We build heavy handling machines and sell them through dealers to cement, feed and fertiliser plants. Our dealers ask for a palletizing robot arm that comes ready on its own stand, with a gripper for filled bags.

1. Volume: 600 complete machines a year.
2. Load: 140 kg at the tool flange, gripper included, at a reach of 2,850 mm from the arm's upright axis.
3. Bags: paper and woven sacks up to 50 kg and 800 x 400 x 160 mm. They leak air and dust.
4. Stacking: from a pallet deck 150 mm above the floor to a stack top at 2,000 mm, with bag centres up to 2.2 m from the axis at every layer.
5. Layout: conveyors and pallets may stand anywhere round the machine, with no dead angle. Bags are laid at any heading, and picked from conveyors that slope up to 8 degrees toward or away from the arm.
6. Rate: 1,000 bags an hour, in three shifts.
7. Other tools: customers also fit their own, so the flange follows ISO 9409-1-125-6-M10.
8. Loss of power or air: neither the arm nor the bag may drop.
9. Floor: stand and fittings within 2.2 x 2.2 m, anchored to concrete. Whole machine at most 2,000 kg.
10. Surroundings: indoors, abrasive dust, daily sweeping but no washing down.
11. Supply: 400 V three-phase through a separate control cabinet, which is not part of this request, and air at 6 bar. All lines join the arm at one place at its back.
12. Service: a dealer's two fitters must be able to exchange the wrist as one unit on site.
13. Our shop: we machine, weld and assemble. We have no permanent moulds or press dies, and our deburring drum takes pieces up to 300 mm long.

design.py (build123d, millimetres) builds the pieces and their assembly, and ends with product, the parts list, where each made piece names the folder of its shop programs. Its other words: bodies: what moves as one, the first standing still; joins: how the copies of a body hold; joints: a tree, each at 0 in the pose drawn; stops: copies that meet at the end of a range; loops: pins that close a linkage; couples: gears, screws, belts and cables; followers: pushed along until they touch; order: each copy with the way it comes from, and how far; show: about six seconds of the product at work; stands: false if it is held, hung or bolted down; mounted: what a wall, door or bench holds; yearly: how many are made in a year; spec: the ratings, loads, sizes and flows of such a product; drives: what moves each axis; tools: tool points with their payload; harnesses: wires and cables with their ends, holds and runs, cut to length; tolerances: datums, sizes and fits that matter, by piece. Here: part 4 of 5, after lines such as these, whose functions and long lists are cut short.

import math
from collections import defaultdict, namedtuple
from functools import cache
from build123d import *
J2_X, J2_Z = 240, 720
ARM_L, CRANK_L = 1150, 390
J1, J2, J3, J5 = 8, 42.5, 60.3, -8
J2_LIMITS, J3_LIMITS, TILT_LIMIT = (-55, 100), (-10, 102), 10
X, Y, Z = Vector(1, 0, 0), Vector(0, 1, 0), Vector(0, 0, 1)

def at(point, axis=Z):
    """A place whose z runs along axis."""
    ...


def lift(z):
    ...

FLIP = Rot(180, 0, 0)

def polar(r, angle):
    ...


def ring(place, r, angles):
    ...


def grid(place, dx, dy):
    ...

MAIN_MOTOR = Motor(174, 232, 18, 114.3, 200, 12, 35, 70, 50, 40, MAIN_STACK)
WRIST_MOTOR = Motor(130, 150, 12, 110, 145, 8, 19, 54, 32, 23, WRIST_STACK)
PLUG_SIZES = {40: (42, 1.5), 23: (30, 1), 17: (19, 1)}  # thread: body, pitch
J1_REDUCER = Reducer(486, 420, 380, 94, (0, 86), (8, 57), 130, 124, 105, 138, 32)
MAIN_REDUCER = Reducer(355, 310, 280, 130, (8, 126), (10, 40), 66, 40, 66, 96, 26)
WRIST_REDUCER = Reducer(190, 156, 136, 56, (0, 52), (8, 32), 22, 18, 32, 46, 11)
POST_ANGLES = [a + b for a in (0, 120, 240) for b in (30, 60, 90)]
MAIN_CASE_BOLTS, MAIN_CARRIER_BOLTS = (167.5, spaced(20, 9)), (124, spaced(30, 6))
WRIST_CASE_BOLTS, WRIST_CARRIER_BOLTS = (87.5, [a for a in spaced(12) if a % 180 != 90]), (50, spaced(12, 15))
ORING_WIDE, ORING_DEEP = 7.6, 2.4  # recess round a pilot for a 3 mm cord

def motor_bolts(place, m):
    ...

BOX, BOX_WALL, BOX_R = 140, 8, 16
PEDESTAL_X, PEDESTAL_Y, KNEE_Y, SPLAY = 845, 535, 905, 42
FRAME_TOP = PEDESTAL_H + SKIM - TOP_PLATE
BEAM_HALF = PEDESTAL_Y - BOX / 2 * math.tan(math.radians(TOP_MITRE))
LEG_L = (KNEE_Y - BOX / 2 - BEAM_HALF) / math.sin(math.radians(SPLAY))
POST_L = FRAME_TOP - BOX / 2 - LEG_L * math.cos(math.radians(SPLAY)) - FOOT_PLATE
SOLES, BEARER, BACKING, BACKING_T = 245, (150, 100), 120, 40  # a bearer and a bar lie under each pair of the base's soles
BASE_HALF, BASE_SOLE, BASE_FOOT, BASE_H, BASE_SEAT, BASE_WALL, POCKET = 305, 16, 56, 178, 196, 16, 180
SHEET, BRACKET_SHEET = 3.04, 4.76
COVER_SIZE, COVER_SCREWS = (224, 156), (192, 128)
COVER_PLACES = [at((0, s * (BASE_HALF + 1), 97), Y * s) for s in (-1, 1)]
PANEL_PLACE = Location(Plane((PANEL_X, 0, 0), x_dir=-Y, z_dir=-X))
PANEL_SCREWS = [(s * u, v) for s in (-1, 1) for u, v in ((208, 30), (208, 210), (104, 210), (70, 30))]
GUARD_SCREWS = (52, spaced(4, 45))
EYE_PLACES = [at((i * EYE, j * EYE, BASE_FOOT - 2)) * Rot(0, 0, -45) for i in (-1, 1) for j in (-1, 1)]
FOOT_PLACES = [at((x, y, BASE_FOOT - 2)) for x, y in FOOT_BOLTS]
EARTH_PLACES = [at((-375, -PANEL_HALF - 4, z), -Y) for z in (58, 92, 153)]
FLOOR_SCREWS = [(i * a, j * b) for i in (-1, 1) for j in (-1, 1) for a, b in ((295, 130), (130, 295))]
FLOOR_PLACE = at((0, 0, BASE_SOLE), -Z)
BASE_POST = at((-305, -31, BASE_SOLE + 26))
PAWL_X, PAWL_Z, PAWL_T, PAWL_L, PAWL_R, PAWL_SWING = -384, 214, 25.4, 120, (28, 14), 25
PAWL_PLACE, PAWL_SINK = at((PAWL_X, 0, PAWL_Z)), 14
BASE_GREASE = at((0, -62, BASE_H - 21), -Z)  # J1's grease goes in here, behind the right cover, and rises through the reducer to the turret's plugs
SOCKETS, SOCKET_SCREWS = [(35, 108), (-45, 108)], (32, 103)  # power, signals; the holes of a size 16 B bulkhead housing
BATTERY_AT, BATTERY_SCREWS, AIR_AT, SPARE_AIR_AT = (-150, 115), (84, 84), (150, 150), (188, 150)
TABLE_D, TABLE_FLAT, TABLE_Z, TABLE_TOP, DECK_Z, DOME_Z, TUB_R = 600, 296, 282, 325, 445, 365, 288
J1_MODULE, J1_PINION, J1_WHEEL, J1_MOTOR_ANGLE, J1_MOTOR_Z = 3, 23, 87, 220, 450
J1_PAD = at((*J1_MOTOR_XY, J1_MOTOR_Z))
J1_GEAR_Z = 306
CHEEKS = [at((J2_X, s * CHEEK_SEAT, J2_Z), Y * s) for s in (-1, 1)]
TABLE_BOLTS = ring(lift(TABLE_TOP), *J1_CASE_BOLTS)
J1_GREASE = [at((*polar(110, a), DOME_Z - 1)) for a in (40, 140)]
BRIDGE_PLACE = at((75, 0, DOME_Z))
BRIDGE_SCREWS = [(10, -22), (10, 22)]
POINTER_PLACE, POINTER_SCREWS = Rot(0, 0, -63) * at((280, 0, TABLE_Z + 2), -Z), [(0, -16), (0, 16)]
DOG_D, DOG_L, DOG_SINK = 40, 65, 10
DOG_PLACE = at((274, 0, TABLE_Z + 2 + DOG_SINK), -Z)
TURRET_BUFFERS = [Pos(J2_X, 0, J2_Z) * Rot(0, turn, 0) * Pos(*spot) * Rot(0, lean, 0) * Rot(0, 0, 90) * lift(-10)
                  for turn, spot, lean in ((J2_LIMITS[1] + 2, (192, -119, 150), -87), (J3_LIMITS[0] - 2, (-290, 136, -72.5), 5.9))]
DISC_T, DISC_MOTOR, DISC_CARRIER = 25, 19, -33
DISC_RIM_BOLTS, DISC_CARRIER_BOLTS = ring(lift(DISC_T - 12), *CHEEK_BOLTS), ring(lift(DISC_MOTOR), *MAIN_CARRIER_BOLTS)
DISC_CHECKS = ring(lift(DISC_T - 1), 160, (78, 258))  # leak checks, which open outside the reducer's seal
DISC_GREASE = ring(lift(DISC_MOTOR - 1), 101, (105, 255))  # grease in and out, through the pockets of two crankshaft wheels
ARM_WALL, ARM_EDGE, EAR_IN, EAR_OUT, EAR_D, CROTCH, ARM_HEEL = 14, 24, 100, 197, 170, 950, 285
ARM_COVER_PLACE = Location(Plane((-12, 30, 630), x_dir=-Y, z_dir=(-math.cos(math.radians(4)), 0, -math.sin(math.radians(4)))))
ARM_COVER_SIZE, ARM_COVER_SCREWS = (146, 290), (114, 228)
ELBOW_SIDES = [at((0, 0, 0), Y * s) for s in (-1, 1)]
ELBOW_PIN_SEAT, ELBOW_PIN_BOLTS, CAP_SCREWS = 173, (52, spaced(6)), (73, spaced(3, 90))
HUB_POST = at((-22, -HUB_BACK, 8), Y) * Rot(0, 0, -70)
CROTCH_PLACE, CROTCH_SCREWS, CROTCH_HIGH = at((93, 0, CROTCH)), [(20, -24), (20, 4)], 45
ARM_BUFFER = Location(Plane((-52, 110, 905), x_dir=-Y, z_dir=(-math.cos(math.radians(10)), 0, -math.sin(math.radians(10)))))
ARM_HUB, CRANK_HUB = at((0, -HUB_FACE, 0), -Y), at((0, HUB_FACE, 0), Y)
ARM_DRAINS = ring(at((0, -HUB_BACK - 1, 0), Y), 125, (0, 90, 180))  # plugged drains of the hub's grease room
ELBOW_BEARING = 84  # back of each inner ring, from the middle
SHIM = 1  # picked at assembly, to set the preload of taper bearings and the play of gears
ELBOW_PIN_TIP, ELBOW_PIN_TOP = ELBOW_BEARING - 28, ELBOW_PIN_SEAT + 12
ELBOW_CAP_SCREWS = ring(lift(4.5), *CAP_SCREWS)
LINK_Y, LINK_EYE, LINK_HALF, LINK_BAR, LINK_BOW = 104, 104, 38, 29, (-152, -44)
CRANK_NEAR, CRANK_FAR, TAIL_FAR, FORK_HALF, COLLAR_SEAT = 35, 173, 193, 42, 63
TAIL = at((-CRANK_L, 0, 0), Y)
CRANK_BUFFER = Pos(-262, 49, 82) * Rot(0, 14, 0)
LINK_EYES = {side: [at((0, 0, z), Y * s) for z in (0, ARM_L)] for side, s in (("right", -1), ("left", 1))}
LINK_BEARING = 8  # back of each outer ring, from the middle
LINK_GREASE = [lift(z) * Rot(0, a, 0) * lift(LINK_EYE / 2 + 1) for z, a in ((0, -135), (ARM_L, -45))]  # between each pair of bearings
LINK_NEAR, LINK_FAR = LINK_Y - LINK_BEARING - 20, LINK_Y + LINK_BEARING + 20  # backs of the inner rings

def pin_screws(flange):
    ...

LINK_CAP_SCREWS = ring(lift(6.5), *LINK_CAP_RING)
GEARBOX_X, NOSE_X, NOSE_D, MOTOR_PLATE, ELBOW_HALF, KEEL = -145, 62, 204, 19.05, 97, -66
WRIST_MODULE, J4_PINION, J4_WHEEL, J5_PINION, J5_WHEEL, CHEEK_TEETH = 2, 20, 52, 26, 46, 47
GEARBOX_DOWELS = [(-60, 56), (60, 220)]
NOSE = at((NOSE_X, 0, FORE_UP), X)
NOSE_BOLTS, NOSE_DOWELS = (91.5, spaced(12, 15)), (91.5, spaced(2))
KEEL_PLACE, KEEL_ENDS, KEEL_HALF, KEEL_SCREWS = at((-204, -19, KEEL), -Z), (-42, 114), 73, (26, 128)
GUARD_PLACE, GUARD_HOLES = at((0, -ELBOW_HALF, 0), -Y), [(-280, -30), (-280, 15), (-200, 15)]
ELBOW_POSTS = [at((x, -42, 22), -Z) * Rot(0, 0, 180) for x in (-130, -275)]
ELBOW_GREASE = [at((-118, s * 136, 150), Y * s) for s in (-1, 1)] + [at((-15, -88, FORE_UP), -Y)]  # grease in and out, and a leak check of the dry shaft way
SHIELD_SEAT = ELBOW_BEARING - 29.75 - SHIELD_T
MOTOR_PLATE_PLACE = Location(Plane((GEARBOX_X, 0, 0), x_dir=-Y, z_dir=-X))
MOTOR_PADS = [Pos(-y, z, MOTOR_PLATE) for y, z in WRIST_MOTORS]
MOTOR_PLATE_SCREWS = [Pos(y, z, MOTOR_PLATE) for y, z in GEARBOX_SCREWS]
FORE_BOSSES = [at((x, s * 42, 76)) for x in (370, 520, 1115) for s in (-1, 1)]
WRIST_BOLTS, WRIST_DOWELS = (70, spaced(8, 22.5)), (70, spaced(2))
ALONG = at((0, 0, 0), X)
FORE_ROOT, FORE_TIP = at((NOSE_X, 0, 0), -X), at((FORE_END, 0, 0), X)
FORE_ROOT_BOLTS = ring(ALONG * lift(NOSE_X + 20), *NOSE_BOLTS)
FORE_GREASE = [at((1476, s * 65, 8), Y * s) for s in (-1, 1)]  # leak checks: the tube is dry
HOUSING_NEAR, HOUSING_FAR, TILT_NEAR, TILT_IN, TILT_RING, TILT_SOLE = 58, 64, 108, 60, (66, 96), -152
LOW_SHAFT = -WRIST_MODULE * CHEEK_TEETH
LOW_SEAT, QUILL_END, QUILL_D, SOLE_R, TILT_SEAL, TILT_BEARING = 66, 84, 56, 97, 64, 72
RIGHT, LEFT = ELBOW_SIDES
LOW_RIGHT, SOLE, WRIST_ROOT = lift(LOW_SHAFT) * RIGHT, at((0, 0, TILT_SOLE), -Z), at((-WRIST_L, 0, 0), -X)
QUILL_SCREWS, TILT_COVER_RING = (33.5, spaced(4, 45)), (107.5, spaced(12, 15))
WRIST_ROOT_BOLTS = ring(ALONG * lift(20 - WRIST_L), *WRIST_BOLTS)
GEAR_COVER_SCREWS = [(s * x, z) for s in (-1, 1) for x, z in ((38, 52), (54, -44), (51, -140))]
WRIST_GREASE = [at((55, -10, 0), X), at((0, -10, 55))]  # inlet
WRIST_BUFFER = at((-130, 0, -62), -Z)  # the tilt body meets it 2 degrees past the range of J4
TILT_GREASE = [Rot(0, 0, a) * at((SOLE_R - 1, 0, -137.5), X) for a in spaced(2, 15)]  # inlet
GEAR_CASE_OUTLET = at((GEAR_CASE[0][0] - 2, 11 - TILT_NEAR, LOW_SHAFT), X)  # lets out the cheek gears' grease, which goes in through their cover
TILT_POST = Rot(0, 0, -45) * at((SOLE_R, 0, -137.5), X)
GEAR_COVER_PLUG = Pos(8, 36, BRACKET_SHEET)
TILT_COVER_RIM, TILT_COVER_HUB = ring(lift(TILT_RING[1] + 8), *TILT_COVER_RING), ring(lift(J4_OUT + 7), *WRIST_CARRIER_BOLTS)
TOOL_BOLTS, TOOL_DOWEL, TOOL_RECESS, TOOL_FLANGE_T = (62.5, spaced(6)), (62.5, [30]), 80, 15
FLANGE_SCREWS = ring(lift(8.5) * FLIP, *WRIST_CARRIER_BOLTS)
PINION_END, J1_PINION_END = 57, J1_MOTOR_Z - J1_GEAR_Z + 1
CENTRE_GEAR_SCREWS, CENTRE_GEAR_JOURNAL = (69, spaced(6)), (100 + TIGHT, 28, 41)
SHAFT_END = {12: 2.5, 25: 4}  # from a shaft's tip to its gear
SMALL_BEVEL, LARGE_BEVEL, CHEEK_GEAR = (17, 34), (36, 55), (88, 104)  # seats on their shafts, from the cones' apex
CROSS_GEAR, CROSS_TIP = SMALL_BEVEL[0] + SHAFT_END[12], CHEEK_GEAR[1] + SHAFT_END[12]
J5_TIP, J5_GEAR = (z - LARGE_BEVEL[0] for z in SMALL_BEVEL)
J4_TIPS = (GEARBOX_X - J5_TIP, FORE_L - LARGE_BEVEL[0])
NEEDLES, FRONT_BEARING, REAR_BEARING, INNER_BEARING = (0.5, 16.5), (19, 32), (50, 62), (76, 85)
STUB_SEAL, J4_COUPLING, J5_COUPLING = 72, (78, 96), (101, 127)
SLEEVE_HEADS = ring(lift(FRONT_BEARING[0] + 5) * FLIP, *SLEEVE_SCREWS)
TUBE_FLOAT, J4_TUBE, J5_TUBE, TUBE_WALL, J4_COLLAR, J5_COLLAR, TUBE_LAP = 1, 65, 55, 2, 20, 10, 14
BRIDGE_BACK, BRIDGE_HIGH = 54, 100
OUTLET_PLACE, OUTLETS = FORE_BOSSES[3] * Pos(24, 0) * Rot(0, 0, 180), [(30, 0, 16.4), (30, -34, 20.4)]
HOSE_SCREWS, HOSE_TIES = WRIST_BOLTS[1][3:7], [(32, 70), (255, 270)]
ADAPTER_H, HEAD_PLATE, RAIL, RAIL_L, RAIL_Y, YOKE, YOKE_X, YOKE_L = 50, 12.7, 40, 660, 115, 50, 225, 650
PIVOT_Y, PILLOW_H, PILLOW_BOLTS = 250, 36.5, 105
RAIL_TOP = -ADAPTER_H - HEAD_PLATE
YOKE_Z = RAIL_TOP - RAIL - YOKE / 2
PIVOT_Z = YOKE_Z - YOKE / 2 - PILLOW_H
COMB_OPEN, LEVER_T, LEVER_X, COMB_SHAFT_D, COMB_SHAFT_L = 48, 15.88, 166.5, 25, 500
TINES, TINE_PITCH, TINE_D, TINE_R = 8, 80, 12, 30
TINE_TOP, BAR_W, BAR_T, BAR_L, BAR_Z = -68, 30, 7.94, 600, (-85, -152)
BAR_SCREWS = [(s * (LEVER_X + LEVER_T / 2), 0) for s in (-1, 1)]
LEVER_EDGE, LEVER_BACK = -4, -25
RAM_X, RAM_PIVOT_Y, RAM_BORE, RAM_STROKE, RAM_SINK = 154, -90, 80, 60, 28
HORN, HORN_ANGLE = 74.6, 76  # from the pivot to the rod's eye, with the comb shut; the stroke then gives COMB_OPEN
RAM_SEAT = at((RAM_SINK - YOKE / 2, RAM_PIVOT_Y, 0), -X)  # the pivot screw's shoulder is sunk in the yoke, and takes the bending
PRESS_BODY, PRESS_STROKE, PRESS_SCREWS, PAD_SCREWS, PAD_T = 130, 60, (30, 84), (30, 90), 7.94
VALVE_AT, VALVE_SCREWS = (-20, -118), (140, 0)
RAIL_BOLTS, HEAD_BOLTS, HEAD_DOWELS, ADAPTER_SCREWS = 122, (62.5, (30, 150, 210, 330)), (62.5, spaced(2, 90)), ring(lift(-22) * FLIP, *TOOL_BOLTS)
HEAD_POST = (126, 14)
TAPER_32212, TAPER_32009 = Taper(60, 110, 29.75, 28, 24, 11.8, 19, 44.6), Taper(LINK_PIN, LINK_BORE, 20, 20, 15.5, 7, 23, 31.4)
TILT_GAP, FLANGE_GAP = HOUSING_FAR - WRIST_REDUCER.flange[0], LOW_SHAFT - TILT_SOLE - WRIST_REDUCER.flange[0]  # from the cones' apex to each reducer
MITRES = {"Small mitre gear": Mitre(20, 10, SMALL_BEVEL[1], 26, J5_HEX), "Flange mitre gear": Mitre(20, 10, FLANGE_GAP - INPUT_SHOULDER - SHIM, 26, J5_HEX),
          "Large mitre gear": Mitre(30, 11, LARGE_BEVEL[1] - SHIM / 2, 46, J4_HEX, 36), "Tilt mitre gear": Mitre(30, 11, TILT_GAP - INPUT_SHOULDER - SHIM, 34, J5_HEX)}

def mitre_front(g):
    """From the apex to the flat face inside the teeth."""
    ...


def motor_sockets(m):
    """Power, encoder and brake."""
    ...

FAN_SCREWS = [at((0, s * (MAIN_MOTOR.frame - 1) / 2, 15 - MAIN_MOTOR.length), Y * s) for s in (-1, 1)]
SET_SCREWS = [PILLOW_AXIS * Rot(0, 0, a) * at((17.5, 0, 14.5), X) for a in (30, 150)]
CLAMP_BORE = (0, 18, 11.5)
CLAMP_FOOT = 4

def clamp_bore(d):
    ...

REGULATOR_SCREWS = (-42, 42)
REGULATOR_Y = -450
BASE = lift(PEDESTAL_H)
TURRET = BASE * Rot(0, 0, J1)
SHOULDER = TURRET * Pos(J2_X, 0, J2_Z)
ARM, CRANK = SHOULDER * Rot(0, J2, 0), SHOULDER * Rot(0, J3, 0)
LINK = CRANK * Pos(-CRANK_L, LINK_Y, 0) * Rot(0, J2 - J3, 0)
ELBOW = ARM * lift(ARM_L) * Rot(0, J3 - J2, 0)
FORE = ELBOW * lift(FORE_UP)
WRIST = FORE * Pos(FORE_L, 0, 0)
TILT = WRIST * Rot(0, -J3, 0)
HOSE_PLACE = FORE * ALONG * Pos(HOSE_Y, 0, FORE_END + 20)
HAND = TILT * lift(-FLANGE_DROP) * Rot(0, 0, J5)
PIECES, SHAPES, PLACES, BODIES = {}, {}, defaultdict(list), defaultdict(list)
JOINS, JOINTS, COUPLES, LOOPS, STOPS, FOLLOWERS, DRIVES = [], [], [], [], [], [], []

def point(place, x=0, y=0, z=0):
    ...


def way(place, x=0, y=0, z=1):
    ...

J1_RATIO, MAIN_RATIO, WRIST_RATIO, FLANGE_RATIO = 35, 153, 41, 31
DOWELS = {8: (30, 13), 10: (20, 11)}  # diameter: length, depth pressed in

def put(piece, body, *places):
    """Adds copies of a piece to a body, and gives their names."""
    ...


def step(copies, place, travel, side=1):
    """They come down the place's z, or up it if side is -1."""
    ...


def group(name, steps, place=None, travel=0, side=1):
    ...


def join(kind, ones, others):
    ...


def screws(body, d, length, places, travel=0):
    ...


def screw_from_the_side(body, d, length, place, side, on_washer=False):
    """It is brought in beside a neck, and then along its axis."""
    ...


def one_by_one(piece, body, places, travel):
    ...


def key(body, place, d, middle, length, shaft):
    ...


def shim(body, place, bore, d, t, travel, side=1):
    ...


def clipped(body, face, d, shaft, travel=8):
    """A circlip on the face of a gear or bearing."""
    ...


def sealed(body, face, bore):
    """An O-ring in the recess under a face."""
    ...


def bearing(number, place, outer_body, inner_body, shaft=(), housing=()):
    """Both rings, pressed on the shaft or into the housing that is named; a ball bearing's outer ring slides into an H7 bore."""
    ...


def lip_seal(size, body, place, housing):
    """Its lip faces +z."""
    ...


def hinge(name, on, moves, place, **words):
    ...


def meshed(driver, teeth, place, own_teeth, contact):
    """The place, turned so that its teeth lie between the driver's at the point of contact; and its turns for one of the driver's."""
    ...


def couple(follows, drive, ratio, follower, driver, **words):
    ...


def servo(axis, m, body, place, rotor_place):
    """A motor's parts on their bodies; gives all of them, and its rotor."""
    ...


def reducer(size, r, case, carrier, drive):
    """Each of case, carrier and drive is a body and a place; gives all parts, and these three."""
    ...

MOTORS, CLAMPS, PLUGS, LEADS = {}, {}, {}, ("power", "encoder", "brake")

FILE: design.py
def cable_clamp(name, body, foot, d, screw=14):
    """It is screwed on open, and latched when the harness is in."""
    clamp = put(f"Cable clamp {d}", body, foot)
    CLAMPS[name] = {"by": clamp[0], "at": point(foot, *clamp_bore(d)), "along": way(foot, 1, 0, 0)}
    return step(clamp, foot, 10) + screws(body, 8, screw, [foot * lift(CLAMP_FOOT)])


def post_clamp(name, body, place, high, d):
    return one_by_one(f"Standoff {high}", body, [place], 12) + cable_clamp(name, body, place * lift(high), d)


def buffer(body, place):
    return one_by_one("Buffer", body, [place], 12) + screws(body, 6, 12, [place * Pos(s * 18, 0, 3) for s in (-1, 1)])


def build_pedestal():
    """Two portal frames, side beams and the table, MAG welded; the table is milled before it goes in."""
    level, steps, beams = FRAME_TOP - BOX / 2, [], []
    for name, x in (("Rear beam", BOX / 2 - PEDESTAL_X), ("Cross beam", PEDESTAL_X - BOX / 2)):
        beam = put(name, "base", Pos(x, 0, level) * Rot(0, 0, 90))
        frame = [{"put": beam}]
        for turn in (90, -90):
            corner = Pos(x, 0, level) * Rot(0, 0, turn) * Pos(BEAM_HALF, 0, 0) * Rot(0, 90 - SPLAY, 0)
            knee = corner * Pos(LEG_L, 0, 0) * Rot(0, SPLAY, 0)
            leg = join("weld", put("Leg", "base", corner * Pos(LEG_L / 2, 0, 0)), beam)
            post = join("weld", put("Post", "base", knee * Pos(POST_L / 2, 0, 0)), leg)
            foot = join("weld", put("Foot plate", "base", Pos(x, knee.position.Y, 0)), post)
            frame += [{"put": leg, "from": way(corner, 1, 0, 0), "travel": 100}, *step(post, BASE, 100, -1), *step(foot, BASE, 50, -1)]
        steps += group(name, frame)
        beams += beam
    sides = join("weld", put("Side beam", "base", *[Pos(0, s * (PEDESTAL_Y - BOX / 2), level) for s in (-1, 1)]), beams)
    top, table = join("weld", put("Top plate", "base", lift(FRAME_TOP)), sides), []
    for turn in (0, 180):
        under = Rot(0, 0, turn) * Pos(SOLES, 0, FRAME_TOP - BACKING_T)
        bar = join("weld", put("Backing bar", "base", under * lift(BACKING_T / 2)), top + sides)
        table += step(bar, BASE, 50, -1) + step(join("weld", put("Bearer", "base", under * lift(-BEARER[1] / 2) * Rot(0, 0, 90)), bar + sides), BASE, 50, -1)
    mounts = [s for member, k, spot in (("Leg", 2, Pos(-120, 0)), ("Post", 2, Pos(-180, 0)), ("Leg", 1, Rot(-90, 0, 0))) for p in [PLACES[member][k - 1] * spot * lift(BOX / 2)]
              for s in step(join("weld", put("Tie mount", "base", p), [f"{member}-{k}"]), p, 20)]
    return steps + [{"put": ["@Rear beam"]}, *step(sides, ALONG, 100), *step(["@Cross beam"], ALONG, 100), *group("table", [{"put": top}, *table], BASE, 180), *mounts]

def build_j1():
    base, feet, seat = put("Base", "base", BASE), [BASE * p for p in FOOT_PLACES], BASE * lift(BASE_SEAT)
    floor = one_by_one("Base floor", "base", [BASE * FLOOR_PLACE], 30) + screws("base", 6, 12, [BASE * FLOOR_PLACE * Pos(*p, SHEET) for p in FLOOR_SCREWS])
    steps = group("base", [{"put": base}, *one_by_one("Grease plug", "base", [BASE * BASE_GREASE], 15), *floor], BASE, 100)
    steps += step(put("Washer M20", "base", *feet), BASE, 10) + screws("base", 20, 110, [p * lift(3) for p in feet]) + one_by_one("Eye bolt", "base", [BASE * p for p in EYE_PLACES], 30)
    steps += step(put("Guard tube", "base", seat), BASE, 30) + screws("base", 6, 16, ring(seat * lift(8), *GUARD_SCREWS)) + post_clamp("base", "base", BASE * BASE_POST, 30, 33)
    pivot = BASE * PAWL_PLACE
    pawl, dog = put("Stop pawl", "pawl", pivot), put("Stop dog", "turret", TURRET * DOG_PLACE)
    steps += step(pawl, BASE, 20) + one_by_one("Shoulder screw 20x40", "base", [pivot * lift(-PAWL_SINK)], 70)
    hinge("pawl", "base", "pawl", pivot * lift(PAWL_T / 2), range=[-PAWL_SWING, PAWL_SWING])
    STOPS.extend({"joint": "pawl", "at": s * PAWL_SWING, "between": pawl + base} for s in (-1, 1))
    FOLLOWERS.append({"joint": "pawl", "between": pawl + dog, "pushed": True})
    top = lift(BASE_SEAT + J1_REDUCER.length) * FLIP
    unit, case, carrier, drive = reducer("J1", J1_REDUCER, ("turret", TURRET * top), ("base", BASE * top), ("J1 input", TURRET * top))
    steps += step(unit, BASE, 200) + screws("base", 16, 100, ring(seat * lift(J1_REDUCER.length - 18), J1_REDUCER.posts, POST_ANGLES))
    wheel_place = TURRET * lift(J1_GEAR_Z)
    wheel = put("Centre gear", "J1 input", wheel_place)
    steps += group("centre gear", [{"put": wheel}, *step(bearing("6820", wheel_place * lift(28), "turret", "J1 input", wheel), BASE, 20)], BASE, 80)
    steps += screws("J1 input", 8, 25, ring(wheel_place * lift(16), *CENTRE_GEAR_SCREWS)) + sealed("turret", TURRET * lift(TABLE_Z + ORING_DEEP), 420)
    turret = put("Turret", "turret", TURRET)  # it comes down two guide studs in the reducer's bolt holes, and slides over the bearing's outer ring
    steps += group("turret", [{"put": turret}, *step(lip_seal("80x100", "turret", TURRET * lift(361) * FLIP, turret), BASE, 90, -1), *step(dog, BASE, 20, -1),
                              *screws("turret", 16, 70, [TURRET * DOG_PLACE * lift(DOG_L - 17)]), *[s for p in TURRET_BUFFERS for s in buffer("turret", TURRET * p)],
                              *one_by_one("Zero pointer", "turret", [TURRET * POINTER_PLACE], 10), *screws("turret", 6, 16, [TURRET * POINTER_PLACE * Pos(*p, BRACKET_SHEET) for p in POINTER_SCREWS])], BASE, 120)
    steps += screws("turret", 12, 65, [TURRET * p for p in TABLE_BOLTS], J2_Z)
    steps += one_by_one("Grease plug", "turret", [TURRET * p for p in J1_GREASE], 15)
    foot = BRIDGE * at((0, clamp_bore(33)[1], BRIDGE_HIGH), -X) * Rot(0, 0, 90)
    bridge = [{"put": put("Cable bridge", "turret", BRIDGE)}, *cable_clamp("bridge", "turret", foot, 33, 20), *one_by_one("Nut M8", "turret", [foot * lift(-BRACKET_SHEET) * FLIP], 15)]
    steps += group("bridge", bridge, BASE, 10) + screws("turret", 8, 16, [TURRET * BRIDGE_PLACE * Pos(*p, BRACKET_SHEET) for p in BRIDGE_SCREWS])
    hinge("J1", "base", "turret", BASE, range=[-180 - J1, 180 - J1])
    hinge("J1 input", "turret", "J1 input", wheel_place)
    couple("J1 input", "J1", J1_RATIO, drive, carrier, unit=True)

    pad = TURRET * J1_PAD
    place = pad * Rot(0, 180, 0)
    spun, ratio = meshed(wheel_place, J1_WHEEL, place, J1_PINION, point(wheel_place, *polar(J1_MODULE * J1_WHEEL / 2, J1_MOTOR_ANGLE)))
    motor, rotor = servo("J1", MAIN_MOTOR, "turret", place, spun)
    pinion, end = put("J1 pinion", "J1 rotor", spun), spun * lift(J1_PINION_END - 16)
    couple("J1 rotor", "J1 input", ratio, pinion, wheel)
    fan = put("Fan hood", "turret", place) + put("Fan", "turret", place)
    steps += sealed("turret", pad, 114) + group("J1 motor", [{"put": motor}, *key("J1 rotor", spun, 35, 38, 50, rotor), *step(pinion, spun, 80), *one_by_one("End washer M12", "J1 rotor", [end], 20),
                                                             *screws("J1 rotor", 12, 80, [end * lift(4)])], pad, 170)
    return steps + screws("turret", 12, 40, motor_bolts(pad * lift(MAIN_MOTOR.flange), MAIN_MOTOR)) + step(fan, pad, 110) + [s for p in FAN_SCREWS for s in screws("turret", 5, 10, [place * p * lift(3)])]


def build_shoulder(axis, body, frame, casting, cheek, hub, limits):
    """The link is slung between the cheeks; reducer, disc and motor follow from outside."""
    cheek, hub = TURRET * cheek * Rot(0, 0, 180 * (axis == "J3")), frame * hub  # the lower grease plug lies clear of the brake's socket
    inward = cheek * lift(DISC_CARRIER) * FLIP
    place = Location(Plane(point(cheek, z=DISC_MOTOR), x_dir=-Z, z_dir=way(inward)))
    unit, case, carrier, drive = reducer("Shoulder", MAIN_REDUCER, (body, hub * lift(MAIN_REDUCER.flange[1]) * FLIP), ("turret", inward), (axis + " rotor", place * lift(DISC_MOTOR - DISC_CARRIER)))
    motor, rotor = servo(axis, MAIN_MOTOR, "turret", place, place)
    disc = put("Cheek disc", "turret", cheek)
    seal = lip_seal("60x80", "turret", cheek * lift(9) * FLIP, disc)
    hinge(axis, "turret", body, SHOULDER * LEFT * lift((SHOULDER.inverse() * hub).position.Y), **limits)
    couple(axis + " rotor", axis, -MAIN_RATIO * round(Vector(way(place)).dot(Vector(way(SHOULDER * LEFT)))), drive, case, unit=True)
    link = put(casting, body, frame)
    posts = []
    if axis == "J2":
        angle = frame * CROTCH_PLACE
        foot = angle * at((0, clamp_bore(21)[1], CROTCH_HIGH), -X) * Rot(0, 0, 90)
        posts += post_clamp("hub", body, frame * HUB_POST, 30, 21) + one_by_one("Clamp angle", body, [angle], 10) + screws(body, 6, 12, [angle * Pos(*p, SHEET) for p in CROTCH_SCREWS])
        posts += cable_clamp("crotch", body, foot, 21, 16) + one_by_one("Nut M8", body, [foot * lift(-SHEET) * FLIP], 15) + one_by_one("Grease plug", body, [frame * p for p in ARM_DRAINS], 15)
    return [*(group(body, [{"put": link}, *posts], BASE, 500) if posts else step(link, BASE, 500)), *sealed(body, hub, 310), *step(unit, cheek, 190), *screws(body, 12, 50, ring(hub * lift(30), *MAIN_CASE_BOLTS)),
            *step(disc, cheek, 60), *screws("turret", 12, 35, [cheek * p for p in DISC_RIM_BOLTS]), *screws("turret", 12, 70, [cheek * p for p in DISC_CARRIER_BOLTS]),
            *step(seal, cheek, 30), *sealed("turret", cheek * lift(DISC_MOTOR), 114), *one_by_one("Grease plug", "turret", [cheek * p for p in DISC_CHECKS + DISC_GREASE], 15),
            *group(axis + " motor", [{"put": motor}, *key(axis + " rotor", place, 35, 38, 50, rotor)], cheek, 90), *screws("turret", 12, 40, motor_bolts(cheek * lift(DISC_MOTOR + MAIN_MOTOR.flange), MAIN_MOTOR))]


def build_elbow():
    housing = put("Elbow housing", "forearm", ELBOW)
    bench, steps = [{"put": housing}], []
    for side in ELBOW_SIDES:
        place = ARM * lift(ARM_L) * side
        rings = bearing("32212", place * lift(ELBOW_BEARING - TAPER_32212.width), "forearm", "lower arm", housing=housing)
        bench += one_by_one("Grease shield", "forearm", [place * lift(SHIELD_SEAT)], 55) + step(rings, place, 50)
        bench += step(lip_seal("80x110", "forearm", place * lift(ELBOW_HALF - 11), housing), place, 20)
        pin, top = join("glue", put("Elbow pin", "lower arm", place), rings[1:]), place * lift(ELBOW_PIN_TOP)
        steps += group(pin[0] + " with shim", [{"put": pin}, *shim("lower arm", place * lift(ELBOW_BEARING), 60, 75, SHIM, 35, -1)], place, 150)
        steps += screws("lower arm", 10, 30, ring(top, *ELBOW_PIN_BOLTS)) + one_by_one("Grease nipple", "lower arm", [top], 20)
        steps += step(put("Elbow cap", "lower arm", place * lift(EAR_OUT)), place, 20) + screws("lower arm", 5, 12, [place * lift(EAR_OUT) * p for p in ELBOW_CAP_SCREWS])
    hinge("elbow", "lower arm", "forearm", ELBOW * LEFT)
    steps = group("elbow", bench + [s for name, p in zip(("elbow", "tail"), ELBOW_POSTS) for s in post_clamp(name, "forearm", ELBOW * p, 30, 21)], ARM, 300) + steps

    link = put("Rear link", "rear link", LINK)
    bench, inner = [{"put": link}], defaultdict(list)
    for eyes in LINK_EYES.values():
        for eye, body in zip(eyes, ("crank", "forearm")):
            rings = bearing("32009", LINK * eye * lift(LINK_BEARING), "rear link", body, housing=link)
            inner[body] += rings[1:]
            bench += step(rings, LINK * eye, 40)
            if eye is not LINK_EYES["right"][1]:
                bench += step(lip_seal("60x75", "rear link", LINK * eye * lift(LINK_HALF - 9), link), LINK * eye, 15)
    low, high, cap = CRANK * TAIL, ELBOW * TAIL, LINK * LINK_EYES["right"][1] * lift(LINK_HALF)
    bench += step(put("Pin collar", "crank", low), low, 20, -1) + one_by_one("Grease nipple", "rear link", [LINK * p for p in LINK_GREASE], 10)
    steps += group("rear link", bench, LINK, 200)
    for piece, body, place, flange in (("Crank pin", "crank", low, CRANK_FAR), ("Tail pin", "forearm", high, TAIL_FAR)):
        pin = join("press", put(piece, body, place), inner[body])
        steps += group(piece + " with shim", [{"put": pin}, *shim(body, place * lift(LINK_FAR), 48, 60, SHIM, 100, -1)], place, 150) + screws(body, 8, 25, [place * p for p in pin_screws(flange)])
    end = high * lift(LINK_NEAR) * FLIP
    steps += one_by_one("Retainer", "forearm", [end], 15) + screws("forearm", 10, 25, [end * lift(6)]) + one_by_one("Link cap", "rear link", [cap], 12) + screws("rear link", 5, 16, [cap * p for p in LINK_CAP_SCREWS])
    hinge("crank pin", "crank", "rear link", low * lift(LINK_Y))
    LOOPS.append({"between": ["rear link", "forearm"], "at": point(high, z=LINK_Y), "axis": way(high)})
    return steps + buffer("crank", CRANK * CRANK_BUFFER) + buffer("lower arm", ARM * ARM_BUFFER) + one_by_one("Grease plug", "forearm", [ELBOW * p for p in ELBOW_GREASE], 15)


def build_quill(piece, body, turning, place, spun):
    """A quill with its bearings, cross shaft and mitre gear; gives the steps, the quill, the shaft and the gear."""
    housing, shaft = put(piece, body, place), put("Cross shaft", turning, spun)
    inner, outer = (bearing("6002", place * lift(z), body, turning, shaft) for z in (35, 75))
    bevel = put("Small mitre gear", turning, spun)
    steps = [{"put": housing}, *group(turning, [{"put": shaft}, *step(outer, place, 40)], place, 80), *step(inner, place, 30, -1),
             *shim(turning, spun * lift(SMALL_BEVEL[1]), 15, 21, SHIM, 25, -1), *step(bevel, place, 25, -1), *clipped(turning, spun * lift(CROSS_GEAR) * FLIP, 12, shaft)]
    return steps, housing, shaft, bevel


def build_stubs(piece, end):
    """A sleeve with both stubs, their bearings and seals; gives the steps and the stubs."""
    sleeve, outer, inner = put(piece, "forearm", end), put("J4 stub", "J4 shaft", end), put("J5 stub", "J5 shaft", end)
    needles = join("press", put("Needle bearing cup", "J4 shaft", end * lift(NEEDLES[0])), outer) + put("Needle bearing needles", "J4 shaft", end * lift(NEEDLES[0]))
    behind = end * lift(INNER_BEARING[1])
    spindle = [{"put": inner}, *shim("J5 shaft", end * lift(INNER_BEARING[0] - SHIM), 15, 21, SHIM, 60),
               *step(bearing("6002", end * lift(INNER_BEARING[0]), "J4 shaft", "J5 shaft", inner), end, 60), *clipped("J5 shaft", behind, 15, inner, 50)]
    pair = [{"put": outer}, *step(needles, end, 20, -1), *group(piece + " spindle", spindle, end, 120),
            *step(join("snap", put("Bore circlip 32", "J4 shaft", behind * Rot(0, 0, 180)), outer), end, 50), *step(lip_seal("15x32", "J4 shaft", end * lift(J4_COUPLING[1] - 1) * FLIP, outer), end, 50)]
    front, rear = (bearing(number, end * lift(z[0]), "forearm", "J4 shaft", outer) for number, z in (("6006", FRONT_BEARING), ("6908", REAR_BEARING)))
    steps = [{"put": sleeve}, *step(rear, end, 130), *step(lip_seal("45x62", "forearm", end * lift(STUB_SEAL - 0.5) * FLIP, sleeve), end, 120), *group(piece + " stubs", pair, end, 200), *step(front, end, 60, -1)]
    return steps, {"J4": outer, "J5": inner}


def clocking_pin(centre, place, holder, body, d):
    """A diamond pin with its lands across the line to the pilot or dowel that centres, so that it takes up the scatter of their distance."""
    length, deep = DOWELS[d]
    clocked = Location(Plane(place.position, x_dir=place.position - centre.position, z_dir=way(place)))
    return step(join("press", put(f"Diamond pin {d}x{length}", body, clocked * lift(-deep)), [holder]), place, deep + 5)


def dowels(places, holder, body="forearm", d=8):
    """A round pin and a diamond pin."""
    length, deep = DOWELS[d]
    return step(join("press", put(f"Dowel {d}x{length}", body, places[0] * lift(-deep)), [holder]), places[0], deep + 5) + clocking_pin(*places, holder, body, d)


def build_wrist():
    back, right, left, low, down = WRIST * at((0, 0, 0), -X), WRIST * RIGHT, WRIST * LEFT, TILT * LOW_RIGHT, TILT * lift(LOW_SHAFT) * FLIP
    upper_spun, upper_ratio = meshed(back, 20, right, 20, point(WRIST, -25, -25))
    lower_spun, lower_ratio = meshed(upper_spun, CHEEK_TEETH, low, CHEEK_TEETH, point(TILT, z=LOW_SHAFT / 2))
    flange_spun, flange_ratio = meshed(lower_spun, 20, down, 20, point(TILT, 0, -25, LOW_SHAFT - 25))
    tilt_spun, tilt_ratio = meshed(back, 30, left, 30, point(WRIST, -37.5, 37.5))

    along = FORE * ALONG
    elbow_end, wrist_end = along * lift(J4_TIPS[0]), back * lift(LARGE_BEVEL[0])
    gear_faces = {"J4": (25, lift(SHAFT_END[25])), "J5": (12, lift(J5_TIP + SHAFT_END[12]))}  # circlip, and where it bears
    neck, stubs = build_stubs("Wrist sleeve", wrist_end)
    large, small = put("Large mitre gear", "J4 shaft", back), put("Small mitre gear", "J5 shaft", back)
    neck += shim("J4 shaft", back * lift(LARGE_BEVEL[1] - SHIM / 2), 30, 42, SHIM / 2, 45, -1)
    for (axis, (d, face)), gear in zip(gear_faces.items(), (large, small)):
        neck += step(gear, back, 50, -1) + clipped(axis + " shaft", wrist_end * face * FLIP, d, stubs[axis], d)
        hinge(axis + " shaft", "forearm", axis + " shaft", back * lift(60))

    # The wrist, on the bench
    housing, tilt = put("Wrist housing", "forearm", WRIST), put("Tilt body", "wrist", TILT)
    bench = [{"put": tilt}, *step(housing, TILT, 240)]
    upper_steps, upper_quill, upper_shaft, upper_bevel = build_quill("Upper quill", "forearm", "upper shaft", right, upper_spun)
    lower_steps, _, lower_shaft, lower_bevel = build_quill("Lower quill", "wrist", "lower shaft", low, lower_spun)
    bench += group("upper quill", upper_steps, right, 100) + screws("forearm", 5, 30, ring(right * lift(QUILL_END - 6), *QUILL_SCREWS))
    bench += step(lip_seal("85x100", "wrist", right * lift(TILT_SEAL), tilt), right, 50) + step(bearing("6816", right * lift(TILT_BEARING), "wrist", "forearm", upper_quill), right, 45)
    bench += group("lower quill", lower_steps, low, 100) + screws("wrist", 5, 20, ring(low * lift(QUILL_END - 6), *QUILL_SCREWS))
    spurs = []
    for body, spun, shaft in (("upper shaft", upper_spun, upper_shaft), ("lower shaft", lower_spun, lower_shaft)):
        spurs.append(put("Cheek gear", body, spun * lift(CHEEK_GEAR[0])))
        bench += one_by_one("Gear spacer", body, [spun], 30) + step(spurs[-1], spun, 25) + clipped(body, spun * lift(CHEEK_GEAR[1]), 12, shaft)
        hinge(body, "wrist", body, spun * lift(60))
    cover = TILT * RIGHT * lift(TILT_NEAR)
    bench += one_by_one("Gear cover", "wrist", [cover], 10) + screws("wrist", 5, 12, [cover * Pos(*p, BRACKET_SHEET) for p in GEAR_COVER_SCREWS])

    tilted, bevels = TILT * LEFT, {}
    for axis, size, ratio, fixed, moving, place, out, spun, gap, gear in (("J4", "Wrist", WRIST_RATIO, "forearm", "wrist", left, tilted, tilt_spun, TILT_GAP, "Tilt mitre gear"),
                                                                          ("J5", "Flange", FLANGE_RATIO, "wrist", "hand", down, down * Rot(0, 0, -J5), flange_spun, FLANGE_GAP, "Flange mitre gear")):
        unit, case, carrier, drive = reducer(size, WRIST_REDUCER, (fixed, place * lift(gap)), (moving, out * lift(gap)), (axis + " input", spun * lift(gap)))
        bevels[axis] = put(gear, axis + " input", spun)
        bench += sealed(fixed, place * lift(gap + WRIST_REDUCER.flange[0]), 156)
        front = spun * lift(mitre_front(MITRES[gear])) * FLIP
        bench += group(axis + " reducer", [{"put": unit}, *shim(axis + " input", spun * lift(MITRES[gear].back), 15, 21, SHIM, 25, -1), *step(bevels[axis], spun, 40, -1),
                                           *one_by_one("End washer M6", axis + " input", [front], 10), *screws(axis + " input", 6, 20, [front * lift(3)])], place, 90)
        bench += screws(fixed, 8, 35, ring(place * lift(gap + WRIST_REDUCER.flange[1]), *WRIST_CASE_BOLTS))
        hinge(axis, fixed, moving, place * lift(gap + 28), range=[J3 - J3_LIMITS[1] - TILT_LIMIT, J3 - J3_LIMITS[0] + TILT_LIMIT] if axis == "J4" else [J5 - 360, J5 + 360])
        hinge(axis + " input", fixed, axis + " input", place * lift(gap + 18))
        couple(axis + " input", axis, ratio, drive, carrier, unit=True)
    bench += one_by_one("Tilt cover", "wrist", [tilted], 30) + screws("wrist", 6, 20, [tilted * p for p in TILT_COVER_RIM]) + screws("wrist", 8, 16, [tilted * p for p in TILT_COVER_HUB])
    bench += step(put("Tool flange", "hand", HAND), HAND, 20, -1) + screws("hand", 8, 16, [HAND * p for p in FLANGE_SCREWS])
    bench += one_by_one("Grease plug", "forearm", [WRIST * p for p in WRIST_GREASE], 15) + one_by_one("Grease plug", "wrist", [*[TILT * p for p in TILT_GREASE], cover * GEAR_COVER_PLUG * lift(2), TILT * GEAR_CASE_OUTLET], 15)
    bench += buffer("forearm", WRIST * WRIST_BUFFER) + post_clamp("wrist", "wrist", TILT * TILT_POST * Rot(0, 0, 158), 50, 16) + group("wrist sleeve", neck, back, 220)
    couple("J4 shaft", "J4 input", 1 / tilt_ratio, large, bevels["J4"])
    couple("lower shaft", "J5 input", 1 / flange_ratio, lower_bevel, bevels["J5"])
    couple("upper shaft", "lower shaft", 1 / lower_ratio, *spurs)
    couple("J5 shaft", "upper shaft", 1 / upper_ratio, small, upper_bevel)  # tilting J4 turns this pair too, and the controller cancels it

    steps = dowels(ring(ELBOW * NOSE, *NOSE_DOWELS), "Elbow housing-1") + step(put("Forearm", "forearm", FORE), along, 30)
    for angle, p in zip(NOSE_BOLTS[1], FORE_ROOT_BOLTS):
        steps += screw_from_the_side("forearm", 10, 40, FORE * p, 500 * Vector(way(along, *polar(1, angle), 3)), on_washer=True)
    steps += dowels(ring(FORE * FORE_TIP, *WRIST_DOWELS), "Forearm-1") + group("wrist", bench, along, 120)
    steps += [{"put": put("Hose bracket", "forearm", HOSE_PLACE), "path": [[25.5 * v for v in way(FORE, 0, -1, -1)], [250 * v for v in way(FORE, 0, -1, 0)]]}]
    for angle, p in zip(WRIST_BOLTS[1], WRIST_ROOT_BOLTS):
        length, rise = (45, SHEET) if angle in HOSE_SCREWS else (40, 0)
        steps += screw_from_the_side("forearm", 10, length, WRIST * p * lift(rise), Vector(way(FORE)) * (300 if angle < 180 else -300))
    steps += one_by_one("Grease plug", "forearm", [FORE * p for p in FORE_GREASE], 15)

    # The tubes, with TIG-welded hubs and paste on their hexagons, and the gearbox at the elbow go in from behind
    for axis, (start, _), collar in (("J4", J4_COUPLING, J4_COLLAR), ("J5", J5_COUPLING, J5_COLLAR)):
        body, hubs = axis + " shaft", [wrist_end * lift(start), elbow_end * lift(start + TUBE_FLOAT)]
        tube = put(axis + " tube", body, hubs[0] * lift(collar))
        steps += group(axis + " drive tube", [{"put": tube}, *[s for p in hubs for s in step(join("weld", put(axis + " hub", body, p), tube), p, 30, -1)]], along, 1800, -1)
    sleeve, stubs = build_stubs("Elbow sleeve", elbow_end)
    steps += group("elbow sleeve", sleeve, along, 160, -1) + screws("forearm", 5, 14, [elbow_end * p for p in SLEEVE_HEADS], 50)
    wheels, plate_place = {}, ELBOW * MOTOR_PLATE_PLACE
    for axis, (d, face) in gear_faces.items():
        wheels[axis] = put(axis + " wheel", axis + " shaft", elbow_end * face)
        steps += step(wheels[axis], along, 45, -1) + clipped(axis + " shaft", elbow_end * face * FLIP, d, stubs[axis], d)
    steps += dowels([plate_place * Pos(-y, z) for y, z in GEARBOX_DOWELS], "Elbow housing-1")
    steps += one_by_one("Motor plate", "forearm", [plate_place], 22) + screws("forearm", 8, 35, [plate_place * p for p in MOTOR_PLATE_SCREWS])
    for axis, pad, teeth, own in zip(("J4", "J5"), MOTOR_PADS, (J4_WHEEL, J5_WHEEL), (J4_PINION, J5_PINION)):
        pad, body = plate_place * pad, axis + " rotor"
        place = Location(Plane(pad.position, x_dir=way(ELBOW), z_dir=way(along)))
        spun, ratio = meshed(elbow_end, teeth, place, own, (pad.position + elbow_end.position) / 2)
        motor, rotor = servo(axis, WRIST_MOTOR, "forearm", place, spun)
        pinion = put(axis + " pinion", body, spun)
        couple(body, axis + " shaft", -ratio, pinion, wheels[axis])
        steps += sealed("forearm", pad, 110) + group(axis + " motor", [{"put": motor}, *key(body, spun, 19, 30, 32, rotor), *step(pinion, spun, 60), *one_by_one("End washer M6", body, [spun * lift(PINION_END)], 10),
                                                                       *screws(body, 6, 20, [spun * lift(PINION_END + 3)])], pad, 90)
        steps += screws("forearm", 8, 20, motor_bolts(pad * lift(WRIST_MOTOR.flange), WRIST_MOTOR))
    return steps


def washed(body, d, length, places):
    """Screws on washers."""
    return step(put(f"Washer M{d}", body, *places), places[0], 10) + screws(body, d, length, [p * lift(d / 5) for p in places])


RAMS = []


def build_gripper():
    top, under = HAND * lift(-ADAPTER_H), HAND * lift(RAIL_TOP)
    rail_bolts = grid(top, 2 * RAIL_BOLTS, 2 * RAIL_Y)
    steps = [{"put": put("Head plate", "hand", under)}, *step(put("Rail", "hand", *[under * Pos(0, s * RAIL_Y, -RAIL / 2) for s in (-1, 1)]), HAND, 30, -1), *screws("hand", 8, 70, rail_bolts)]
    nuts = [p * lift(-HEAD_PLATE - RAIL) * FLIP for p in rail_bolts]
    steps += step(put("Rail plate", "hand", *nuts), nuts[0], 20) + step(put("Nut M8", "hand", *[p * lift(BRACKET_SHEET) for p in nuts]), nuts[0], 15)
    for side, half in (("left", HAND), ("right", HAND * Rot(0, 0, 180))):
        plates = [half * Pos(YOKE_X, s * RAIL_Y, RAIL_TOP) for s in (-1, 1)]
        steps += step(put("Yoke", "hand", half * Pos(YOKE_X, 0, YOKE_Z)), HAND, 30, -1) + step(put("Rail plate", "hand", *plates), HAND, 10) + screws("hand", 8, 65, [p * lift(BRACKET_SHEET) for p in plates])
    for side, half in (("left", HAND), ("right", HAND * Rot(0, 0, 180))):
        body, barrel_body, rod_body = side + " comb", side + " barrel", side + " rod"
        pivot = half * at((0, PIVOT_Y, PIVOT_Z), X) * Rot(0, 0, COMB_OPEN)
        shaft = put("Comb shaft", body, pivot)
        comb = [{"put": shaft}]
        for s in (-1, 1):
            middle = pivot * lift(s * (LEVER_X + LEVER_T / 2))
            lever, pin = put("Lever", body, middle * lift(-LEVER_T / 2)), middle * at((-30, 0, 0), X)
            comb += step(lever, pivot, 80, s) + step(join("press", put("Spring pin", body, pin), lever + shaft), pin, 80)
        bar_places = [pivot * Location(Plane((LEVER_EDGE, z, 0), x_dir=Z, z_dir=X)) for z in BAR_Z]
        bars = put("Comb bar", body, *bar_places)
        tines = join("weld", put("Tine", body, *[pivot * Pos(LEVER_EDGE + BAR_T + TINE_D / 2, TINE_TOP, (k - (TINES - 1) / 2) * TINE_PITCH) for k in range(TINES)]), bars)  # TIG
        comb += group(side + " tines", [{"put": bars[:1]}, *step(tines, bar_places[0], 20), *step(bars[1:], bar_places[0], 12, -1)], bar_places[0], 200)
        comb += screws(body, 8, 20, [p * Pos(*q, BAR_T) for p in bar_places for q in BAR_SCREWS])
        feet = [half * Pos(s * YOKE_X, PIVOT_Y, YOKE_Z - YOKE / 2) * FLIP * Rot(0, 0, 90 * s) for s in (-1, 1)]
        for s, foot in zip((-1, 1), feet):
            comb += step(put("Comb bearing housing", "hand", foot) + put("Comb bearing outer ring", "hand", foot) + put("Comb bearing inner ring", body, foot), pivot, 50, s)
            comb += one_by_one("Set screw M6x5", body, [foot * p for p in SET_SCREWS], 25)
        steps += group(body, comb, HAND, 100, -1)
        for s, foot in zip((-1, 1), feet):
            steps += [{"put": t["put"], "path": [[0, 0, -40], [250 * s * v for v in way(pivot)]]} for t in washed("hand", 10, 35, [foot * Pos(k * PILLOW_BOLTS / 2, 0, 15) for k in (-1, 1)])]

        eye, horn = half * Pos(YOKE_X, 0, YOKE_Z) * RAM_SEAT, pivot * Pos(*polar(HORN, HORN_ANGLE), LEVER_X) * FLIP
        rear = Vector(point(half, RAM_X, RAM_PIVOT_Y, YOKE_Z))
        place = Location(Plane(rear, x_dir=way(eye, z=-1), z_dir=Vector(point(horn, z=LEVER_X - RAM_X)) - rear))
        ram = put("Comb cylinder barrel", barrel_body, place) + put("Comb cylinder rod", rod_body, place)
        RAMS.append((ram, place, eye, horn, body))
        hinge(body, "hand", body, pivot, range=[-COMB_OPEN, 0])
        hinge(barrel_body, "hand", barrel_body, eye * lift(YOKE_X - RAM_X))
        JOINTS.append({"name": rod_body, "type": "slide", "on": barrel_body, "moves": rod_body, "at": point(place), "axis": way(place), "range": [0, RAM_STROKE]})
        LOOPS.append({"between": [rod_body, body], "at": point(horn, z=LEVER_X - RAM_X), "axis": way(horn)})
        # Shut, at 5 and 6 bar. A 50 kg bag under the press asks 154 N m of the outer comb when J1 swings at full speed and full reach, with no help from friction
        DRIVES.append({"joint": body, "by": ram, "rated": 180, "peak": 217, "speed": 160})
    for ram, place, eye, horn, body in RAMS:
        steps += step(ram, HAND, 400, -1) + one_by_one("Shoulder screw 20x120", "hand", [eye], 145) + one_by_one("Shoulder screw 16x25", body, [horn], 45)
    press = put("Press cylinder barrel", "hand", under) + put("Press cylinder rod", "press", under)
    pad = under * lift(-PRESS_BODY - 18) * FLIP
    steps += step(press, HAND, 120, -1) + screws("hand", 8, 25, grid(top, *PRESS_SCREWS)) + one_by_one("Press pad", "press", [pad], 10)
    steps += step(put("Countersunk screw M8x20", "press", *grid(pad * lift(PAD_T - 0.24), *PAD_SCREWS)), pad, 22)
    JOINTS.append({"name": "press", "type": "slide", "on": "hand", "moves": "press", "at": point(under), "axis": way(pad), "range": [0, PRESS_STROKE]})
    STOPS.extend({"joint": "press", "at": v, "between": press} for v in (0, PRESS_STROKE))
    DRIVES.append({"joint": "press", "by": press, "rated": 140, "peak": 196, "speed": 300})
    valves = top * Pos(*VALVE_AT)
    steps += one_by_one("Valve block", "hand", [valves], 20) + screws("hand", 5, 25, [valves * Pos(s * VALVE_SCREWS[0] / 2, 0, 14) for s in (-1, 1)]) + post_clamp("hand", "hand", top * Pos(*HEAD_POST) * Rot(0, 0, -75), 50, 16)
    adapter = put("Adapter", "hand", HAND)
    pins = dowels(ring(top * FLIP, *HEAD_DOWELS), adapter[0], "hand", 10) + clocking_pin(HAND, *ring(HAND, *TOOL_DOWEL), adapter[0], "hand", 10)
    return [*group("adapter", [{"put": adapter}, *pins], HAND, 20, -1), *screws("hand", 10, 35, [HAND * p for p in ADAPTER_SCREWS]),
            *group("gripper", steps, HAND, 60, -1), *screws("hand", 10, 30, ring(under * FLIP, *HEAD_BOLTS), 200)]


PANEL = BASE * PANEL_PLACE * lift(BRACKET_SHEET)
REGULATOR = Location(Plane((-PEDESTAL_X, REGULATOR_Y, FRAME_TOP - BOX / 2 + 10), x_dir=-Y, z_dir=-X))
BRIDGE = TURRET * BRIDGE_PLACE * Pos(-BRIDGE_BACK, 0, 0)
TOOL_SOCKET, TOOL_AIR = (FORE * OUTLET_PLACE * at((0, y, z), -X) for z, y, _ in OUTLETS)

def build_fittings():
    guard = ELBOW * GUARD_PLACE
    steps = one_by_one("Motor guard", "forearm", [guard], 10) + screws("forearm", 8, 16, [guard * Pos(*p, BRACKET_SHEET) for p in GUARD_HOLES])
    for axis, turns in {"J1": (-90, -90, -90), "J2": (0, 0, 90), "J3": (0, 0, -90), "J4": (180, 180, 160), "J5": (180, 180, 160)}.items():
        motor, body, place, fixed, _ = MOTORS[axis]
        for lead, socket, turn, thread, pins, on in zip(LEADS, motor_sockets(motor), turns, (motor.plug, 17, 17), (4, 6, 2), (fixed[0], fixed[4], fixed[0])):
            seat, d = place * socket * Rot(0, 0, turn), PLUG_SIZES[thread][0]
            plug = put(f"Plug M{thread}", body, seat)
            PLUGS[f"{axis} {lead}"] = {"on": on, "drawn": plug[0], "by": f"M{thread} {pins}",
                                       "at": point(seat, 0, 1.2 * d, 1.1 * d), "out": way(seat), "exit": way(seat, 0, 1, 0), "keyed": "by pin count and lead length"}
            steps += step(plug, seat, 12)
    outlet = [{"put": put("Outlet bracket", "forearm", FORE * OUTLET_PLACE)}]
    for piece, nut, place in (("Tool socket", "Socket nut", TOOL_SOCKET), ("Air bulkhead", "Bulkhead nut", TOOL_AIR)):
        outlet += one_by_one(piece, "forearm", [place], 30) + one_by_one(nut, "forearm", [place * lift(-SHEET) * FLIP], 30)
    steps += step(outlet[0]["put"], FORE, 10) + screws("forearm", 6, 12, [FORE * FORE_BOSSES[3] * lift(SHEET)]) + outlet[1:]
    for k, (place, length) in enumerate(((FORE * FORE_BOSSES[1] * lift(SHEET), 16), (FORE * FORE_BOSSES[5], 12)), 1):
        steps += one_by_one("Hose clamp", "forearm", [place], 10) + screws("forearm", 6, length, [place * lift(3)])
        CLAMPS[f"clamp {k}"] = {"by": f"Hose clamp-{k}", "at": point(place, *CLAMP_BORE), "along": way(FORE, 1, 0, 0)}
    panel = [{"put": put("Connector panel", "base", BASE * PANEL_PLACE)}]
    for piece, spots, pattern in (("Socket", SOCKETS, SOCKET_SCREWS), ("Battery box", [BATTERY_AT], BATTERY_SCREWS)):
        panel += one_by_one(piece, "base", [PANEL * Pos(*p) for p in spots], 70) + screws("base", 4, 8, [q for p in spots for q in grid(PANEL * Pos(*p, 4), *pattern)])
    for piece, spot in (("Air bulkhead", AIR_AT), ("Air port plug", SPARE_AIR_AT)):
        panel += one_by_one(piece, "base", [PANEL * Pos(*spot)], 30) + one_by_one("Bulkhead nut", "base", [PANEL * Pos(*spot, -BRACKET_SHEET) * FLIP], 30)
    steps += group("panel", panel, PANEL, 80) + screws("base", 8, 16, [PANEL * Pos(*p) for p in PANEL_SCREWS])
    steps += one_by_one("Hood", "base", [PANEL * Pos(*p) for p in SOCKETS], 20)
    steps += one_by_one("Regulator", "base", [REGULATOR], 20) + screws("base", 6, 10, [REGULATOR * Pos(x, 0, 3) for x in REGULATOR_SCREWS])
    steps += one_by_one("Earth lock washer", "base", [BASE * EARTH_PLACES[0]], 10) + screws("base", 8, 16, [BASE * EARTH_PLACES[0] * lift(0.8)])
    for piece, body, place, d, pattern in [("Arm cover", "lower arm", ARM * ARM_COVER_PLACE, 6, ARM_COVER_SCREWS), ("Keel cover", "forearm", ELBOW * KEEL_PLACE, 6, KEEL_SCREWS),
                                           *[("Base cover", "base", BASE * p, 8, COVER_SCREWS) for p in COVER_PLACES]]:
        steps += one_by_one(piece, body, [place], 10) + screws(body, d, 2 * d, grid(place * lift(SHEET), *pattern))
    return steps


ORDER = [
    *build_pedestal(), *build_j1(),
    *build_shoulder("J3", "crank", CRANK, "Crank", CHEEKS[1], CRANK_HUB, {"range": [v - J3 for v in J3_LIMITS]}),
    *build_shoulder("J2", "lower arm", ARM, "Lower arm", CHEEKS[0], ARM_HUB, {"range": [v - J2 for v in J2_LIMITS], "after": {"J3": -40}}),
    *build_elbow(), *build_wrist(), *build_gripper(), *build_fittings(),
]
# Within the controller's limits, weight and payload ask at most 4800 N m of J2 and 3320 N m of J3.
# Gearing, speed, the reducer's rating, and the torque at the amplifier's current limit, which spares reducers, gears and the elbow's tail
for axis, ratio, speed, rating, limit in (("J1", J1_RATIO * J1_WHEEL / J1_PINION, 140, 3920, 9800), ("J2", MAIN_RATIO, 115, 5400, 13500), ("J3", MAIN_RATIO, 135, 5400, 10800),
                                          ("J4", WRIST_RATIO * J4_WHEEL / J4_PINION, 135, 780, 1500), ("J5", FLANGE_RATIO * J5_WHEEL / J5_PINION, 420, 780, 800)):
    motor, _, _, fixed, rotor = MOTORS[axis]
    rated, peak = (40 * 0.86, 115 * 0.86) if motor is MAIN_MOTOR else (8 * 0.8, 32 * 0.8)  # N m at the motor, times the gearing's efficiency
    DRIVES.append({"joint": axis, "by": fixed[1:2] + rotor, "speed": speed, "brake": True,
                   "rated": round(min(rated * ratio, rating)), "peak": round(min(peak * ratio, limit))})
DRIVES[-1]["with"] = "J4"  # J5's train crosses the tilt axis


# ---------------------------------------------------------------- wiring and air
# The controller's cabinet holds the breaker and fuses, the amplifiers, the brake and I/O outputs and the stop circuit, whose contactors cut 400 V and 90 V.
# 400 V 3~ from five amplifiers: 18 A rms (46 A in starts) to J1, J2 and J3, 6 A (15 A) to J4 and J5, through the power connector and the M40 and M23 plugs.
# Bundled, 6 mm2 bears 21 A and 1.5 mm2 9 A. Across J1 the cores lie loose and greased, in a coil round the axis and then along it, so that each twists by itself.
# The power connector has three modules of 3 x 40 A and 4 x 10 A, and one of 8 x 16 A; the three 6 mm2 earth cores end on its frame, but are counted as pins
# 90 V from the brake outputs: 0.4 A a brake, and 24 V 0.8 A for J1's fan, through the power connector.
# 5 V from the servo card: 0.3 A an encoder, with its serial pair, through the signal connector; 6 V from the battery box keeps their count.
# 24 V from the I/O unit: 0.5 A to the gripper's valve terminal, through the signal connector. Each valve has two coils, and keeps its state when power fails.
# Air at 6 bar from the regulator; the terminal's check valve keeps the combs shut if the air fails.
def end_at(on, by, place, **words):
    return {"on": on, "by": by, "at": point(place), "out": way(place), **words}


def tie(copy, frame, spot, along, **words):
    return {"tie": copy, "at": point(frame, *spot), "along": way(frame, *along), **words}


def led(frame, *spots):
    return [point(frame, *p) for p in spots]


def sleeved(*via, cover="sleeve"):
    return {"via": list(via), "cover": cover}


def hose(d, start, end, colour="yellow"):
    return {"kind": f"{colour} PU hose", "d": d, "finish": f"{colour} plastic", "from": start, "to": end}


def io_cable(start, end, first=0):
    nets = (("24V", "brown"), ("0V", "blue"), ("RO1", "white"), ("RO2", "green"), ("RO3", "yellow"), ("RO4", "grey"), ("RO5", "pink"), ("RO6", "red"))
    cores = [[net, str(first + pin), str(pin), colour, 0.5 if pin < 3 else 0.05] for pin, (net, colour) in enumerate(nets, 1)]
    return {"kind": "yellow 8x0.25 robot cable", "d": 6.3, "finish": "yellow plastic", "from": start, "to": end, "cores": cores}


POWER_CORES, BRAKE_CORES, SIGNAL_CORES = [], [], {}
for k, axis in enumerate(("J1", "J2", "J3", "J4", "J5")):
    section, amps = (6, 18) if k < 3 else (1.5, 6)
    POWER_CORES += [(f"{axis} {net}", 4 * k + pin, f"{axis} power.{pin}", section, colour, 0 if net == "PE" else amps)
                    for pin, (net, colour) in enumerate((("U", "red"), ("V", "white"), ("W", "black"), ("PE", "green-yellow")), 1)]
    BRAKE_CORES += [(f"{axis} {net}", 20 + 2 * k + pin, f"{axis} brake.{pin}", 0.5, colour, 0.4) for pin, (net, colour) in enumerate((("BK+", "brown"), ("BK-", "blue")), 1)]
    SIGNAL_CORES[f"{axis} encoder"] = [[f"{axis} {net}", str(4 * k + pin), str(pin), colour, 0.3 if pin < 3 else 0.02]
                                       for pin, (net, colour) in enumerate((("5V", "red"), ("0V", "black"), ("SD+", "white"), ("SD-", "blue")), 1)]
POWER_CORES += BRAKE_CORES + [("FAN 24V", 31, "fan.1", 0.5, "red", 0.8), ("FAN 0V", 32, "fan.2", 0.5, "black", 0.8)]
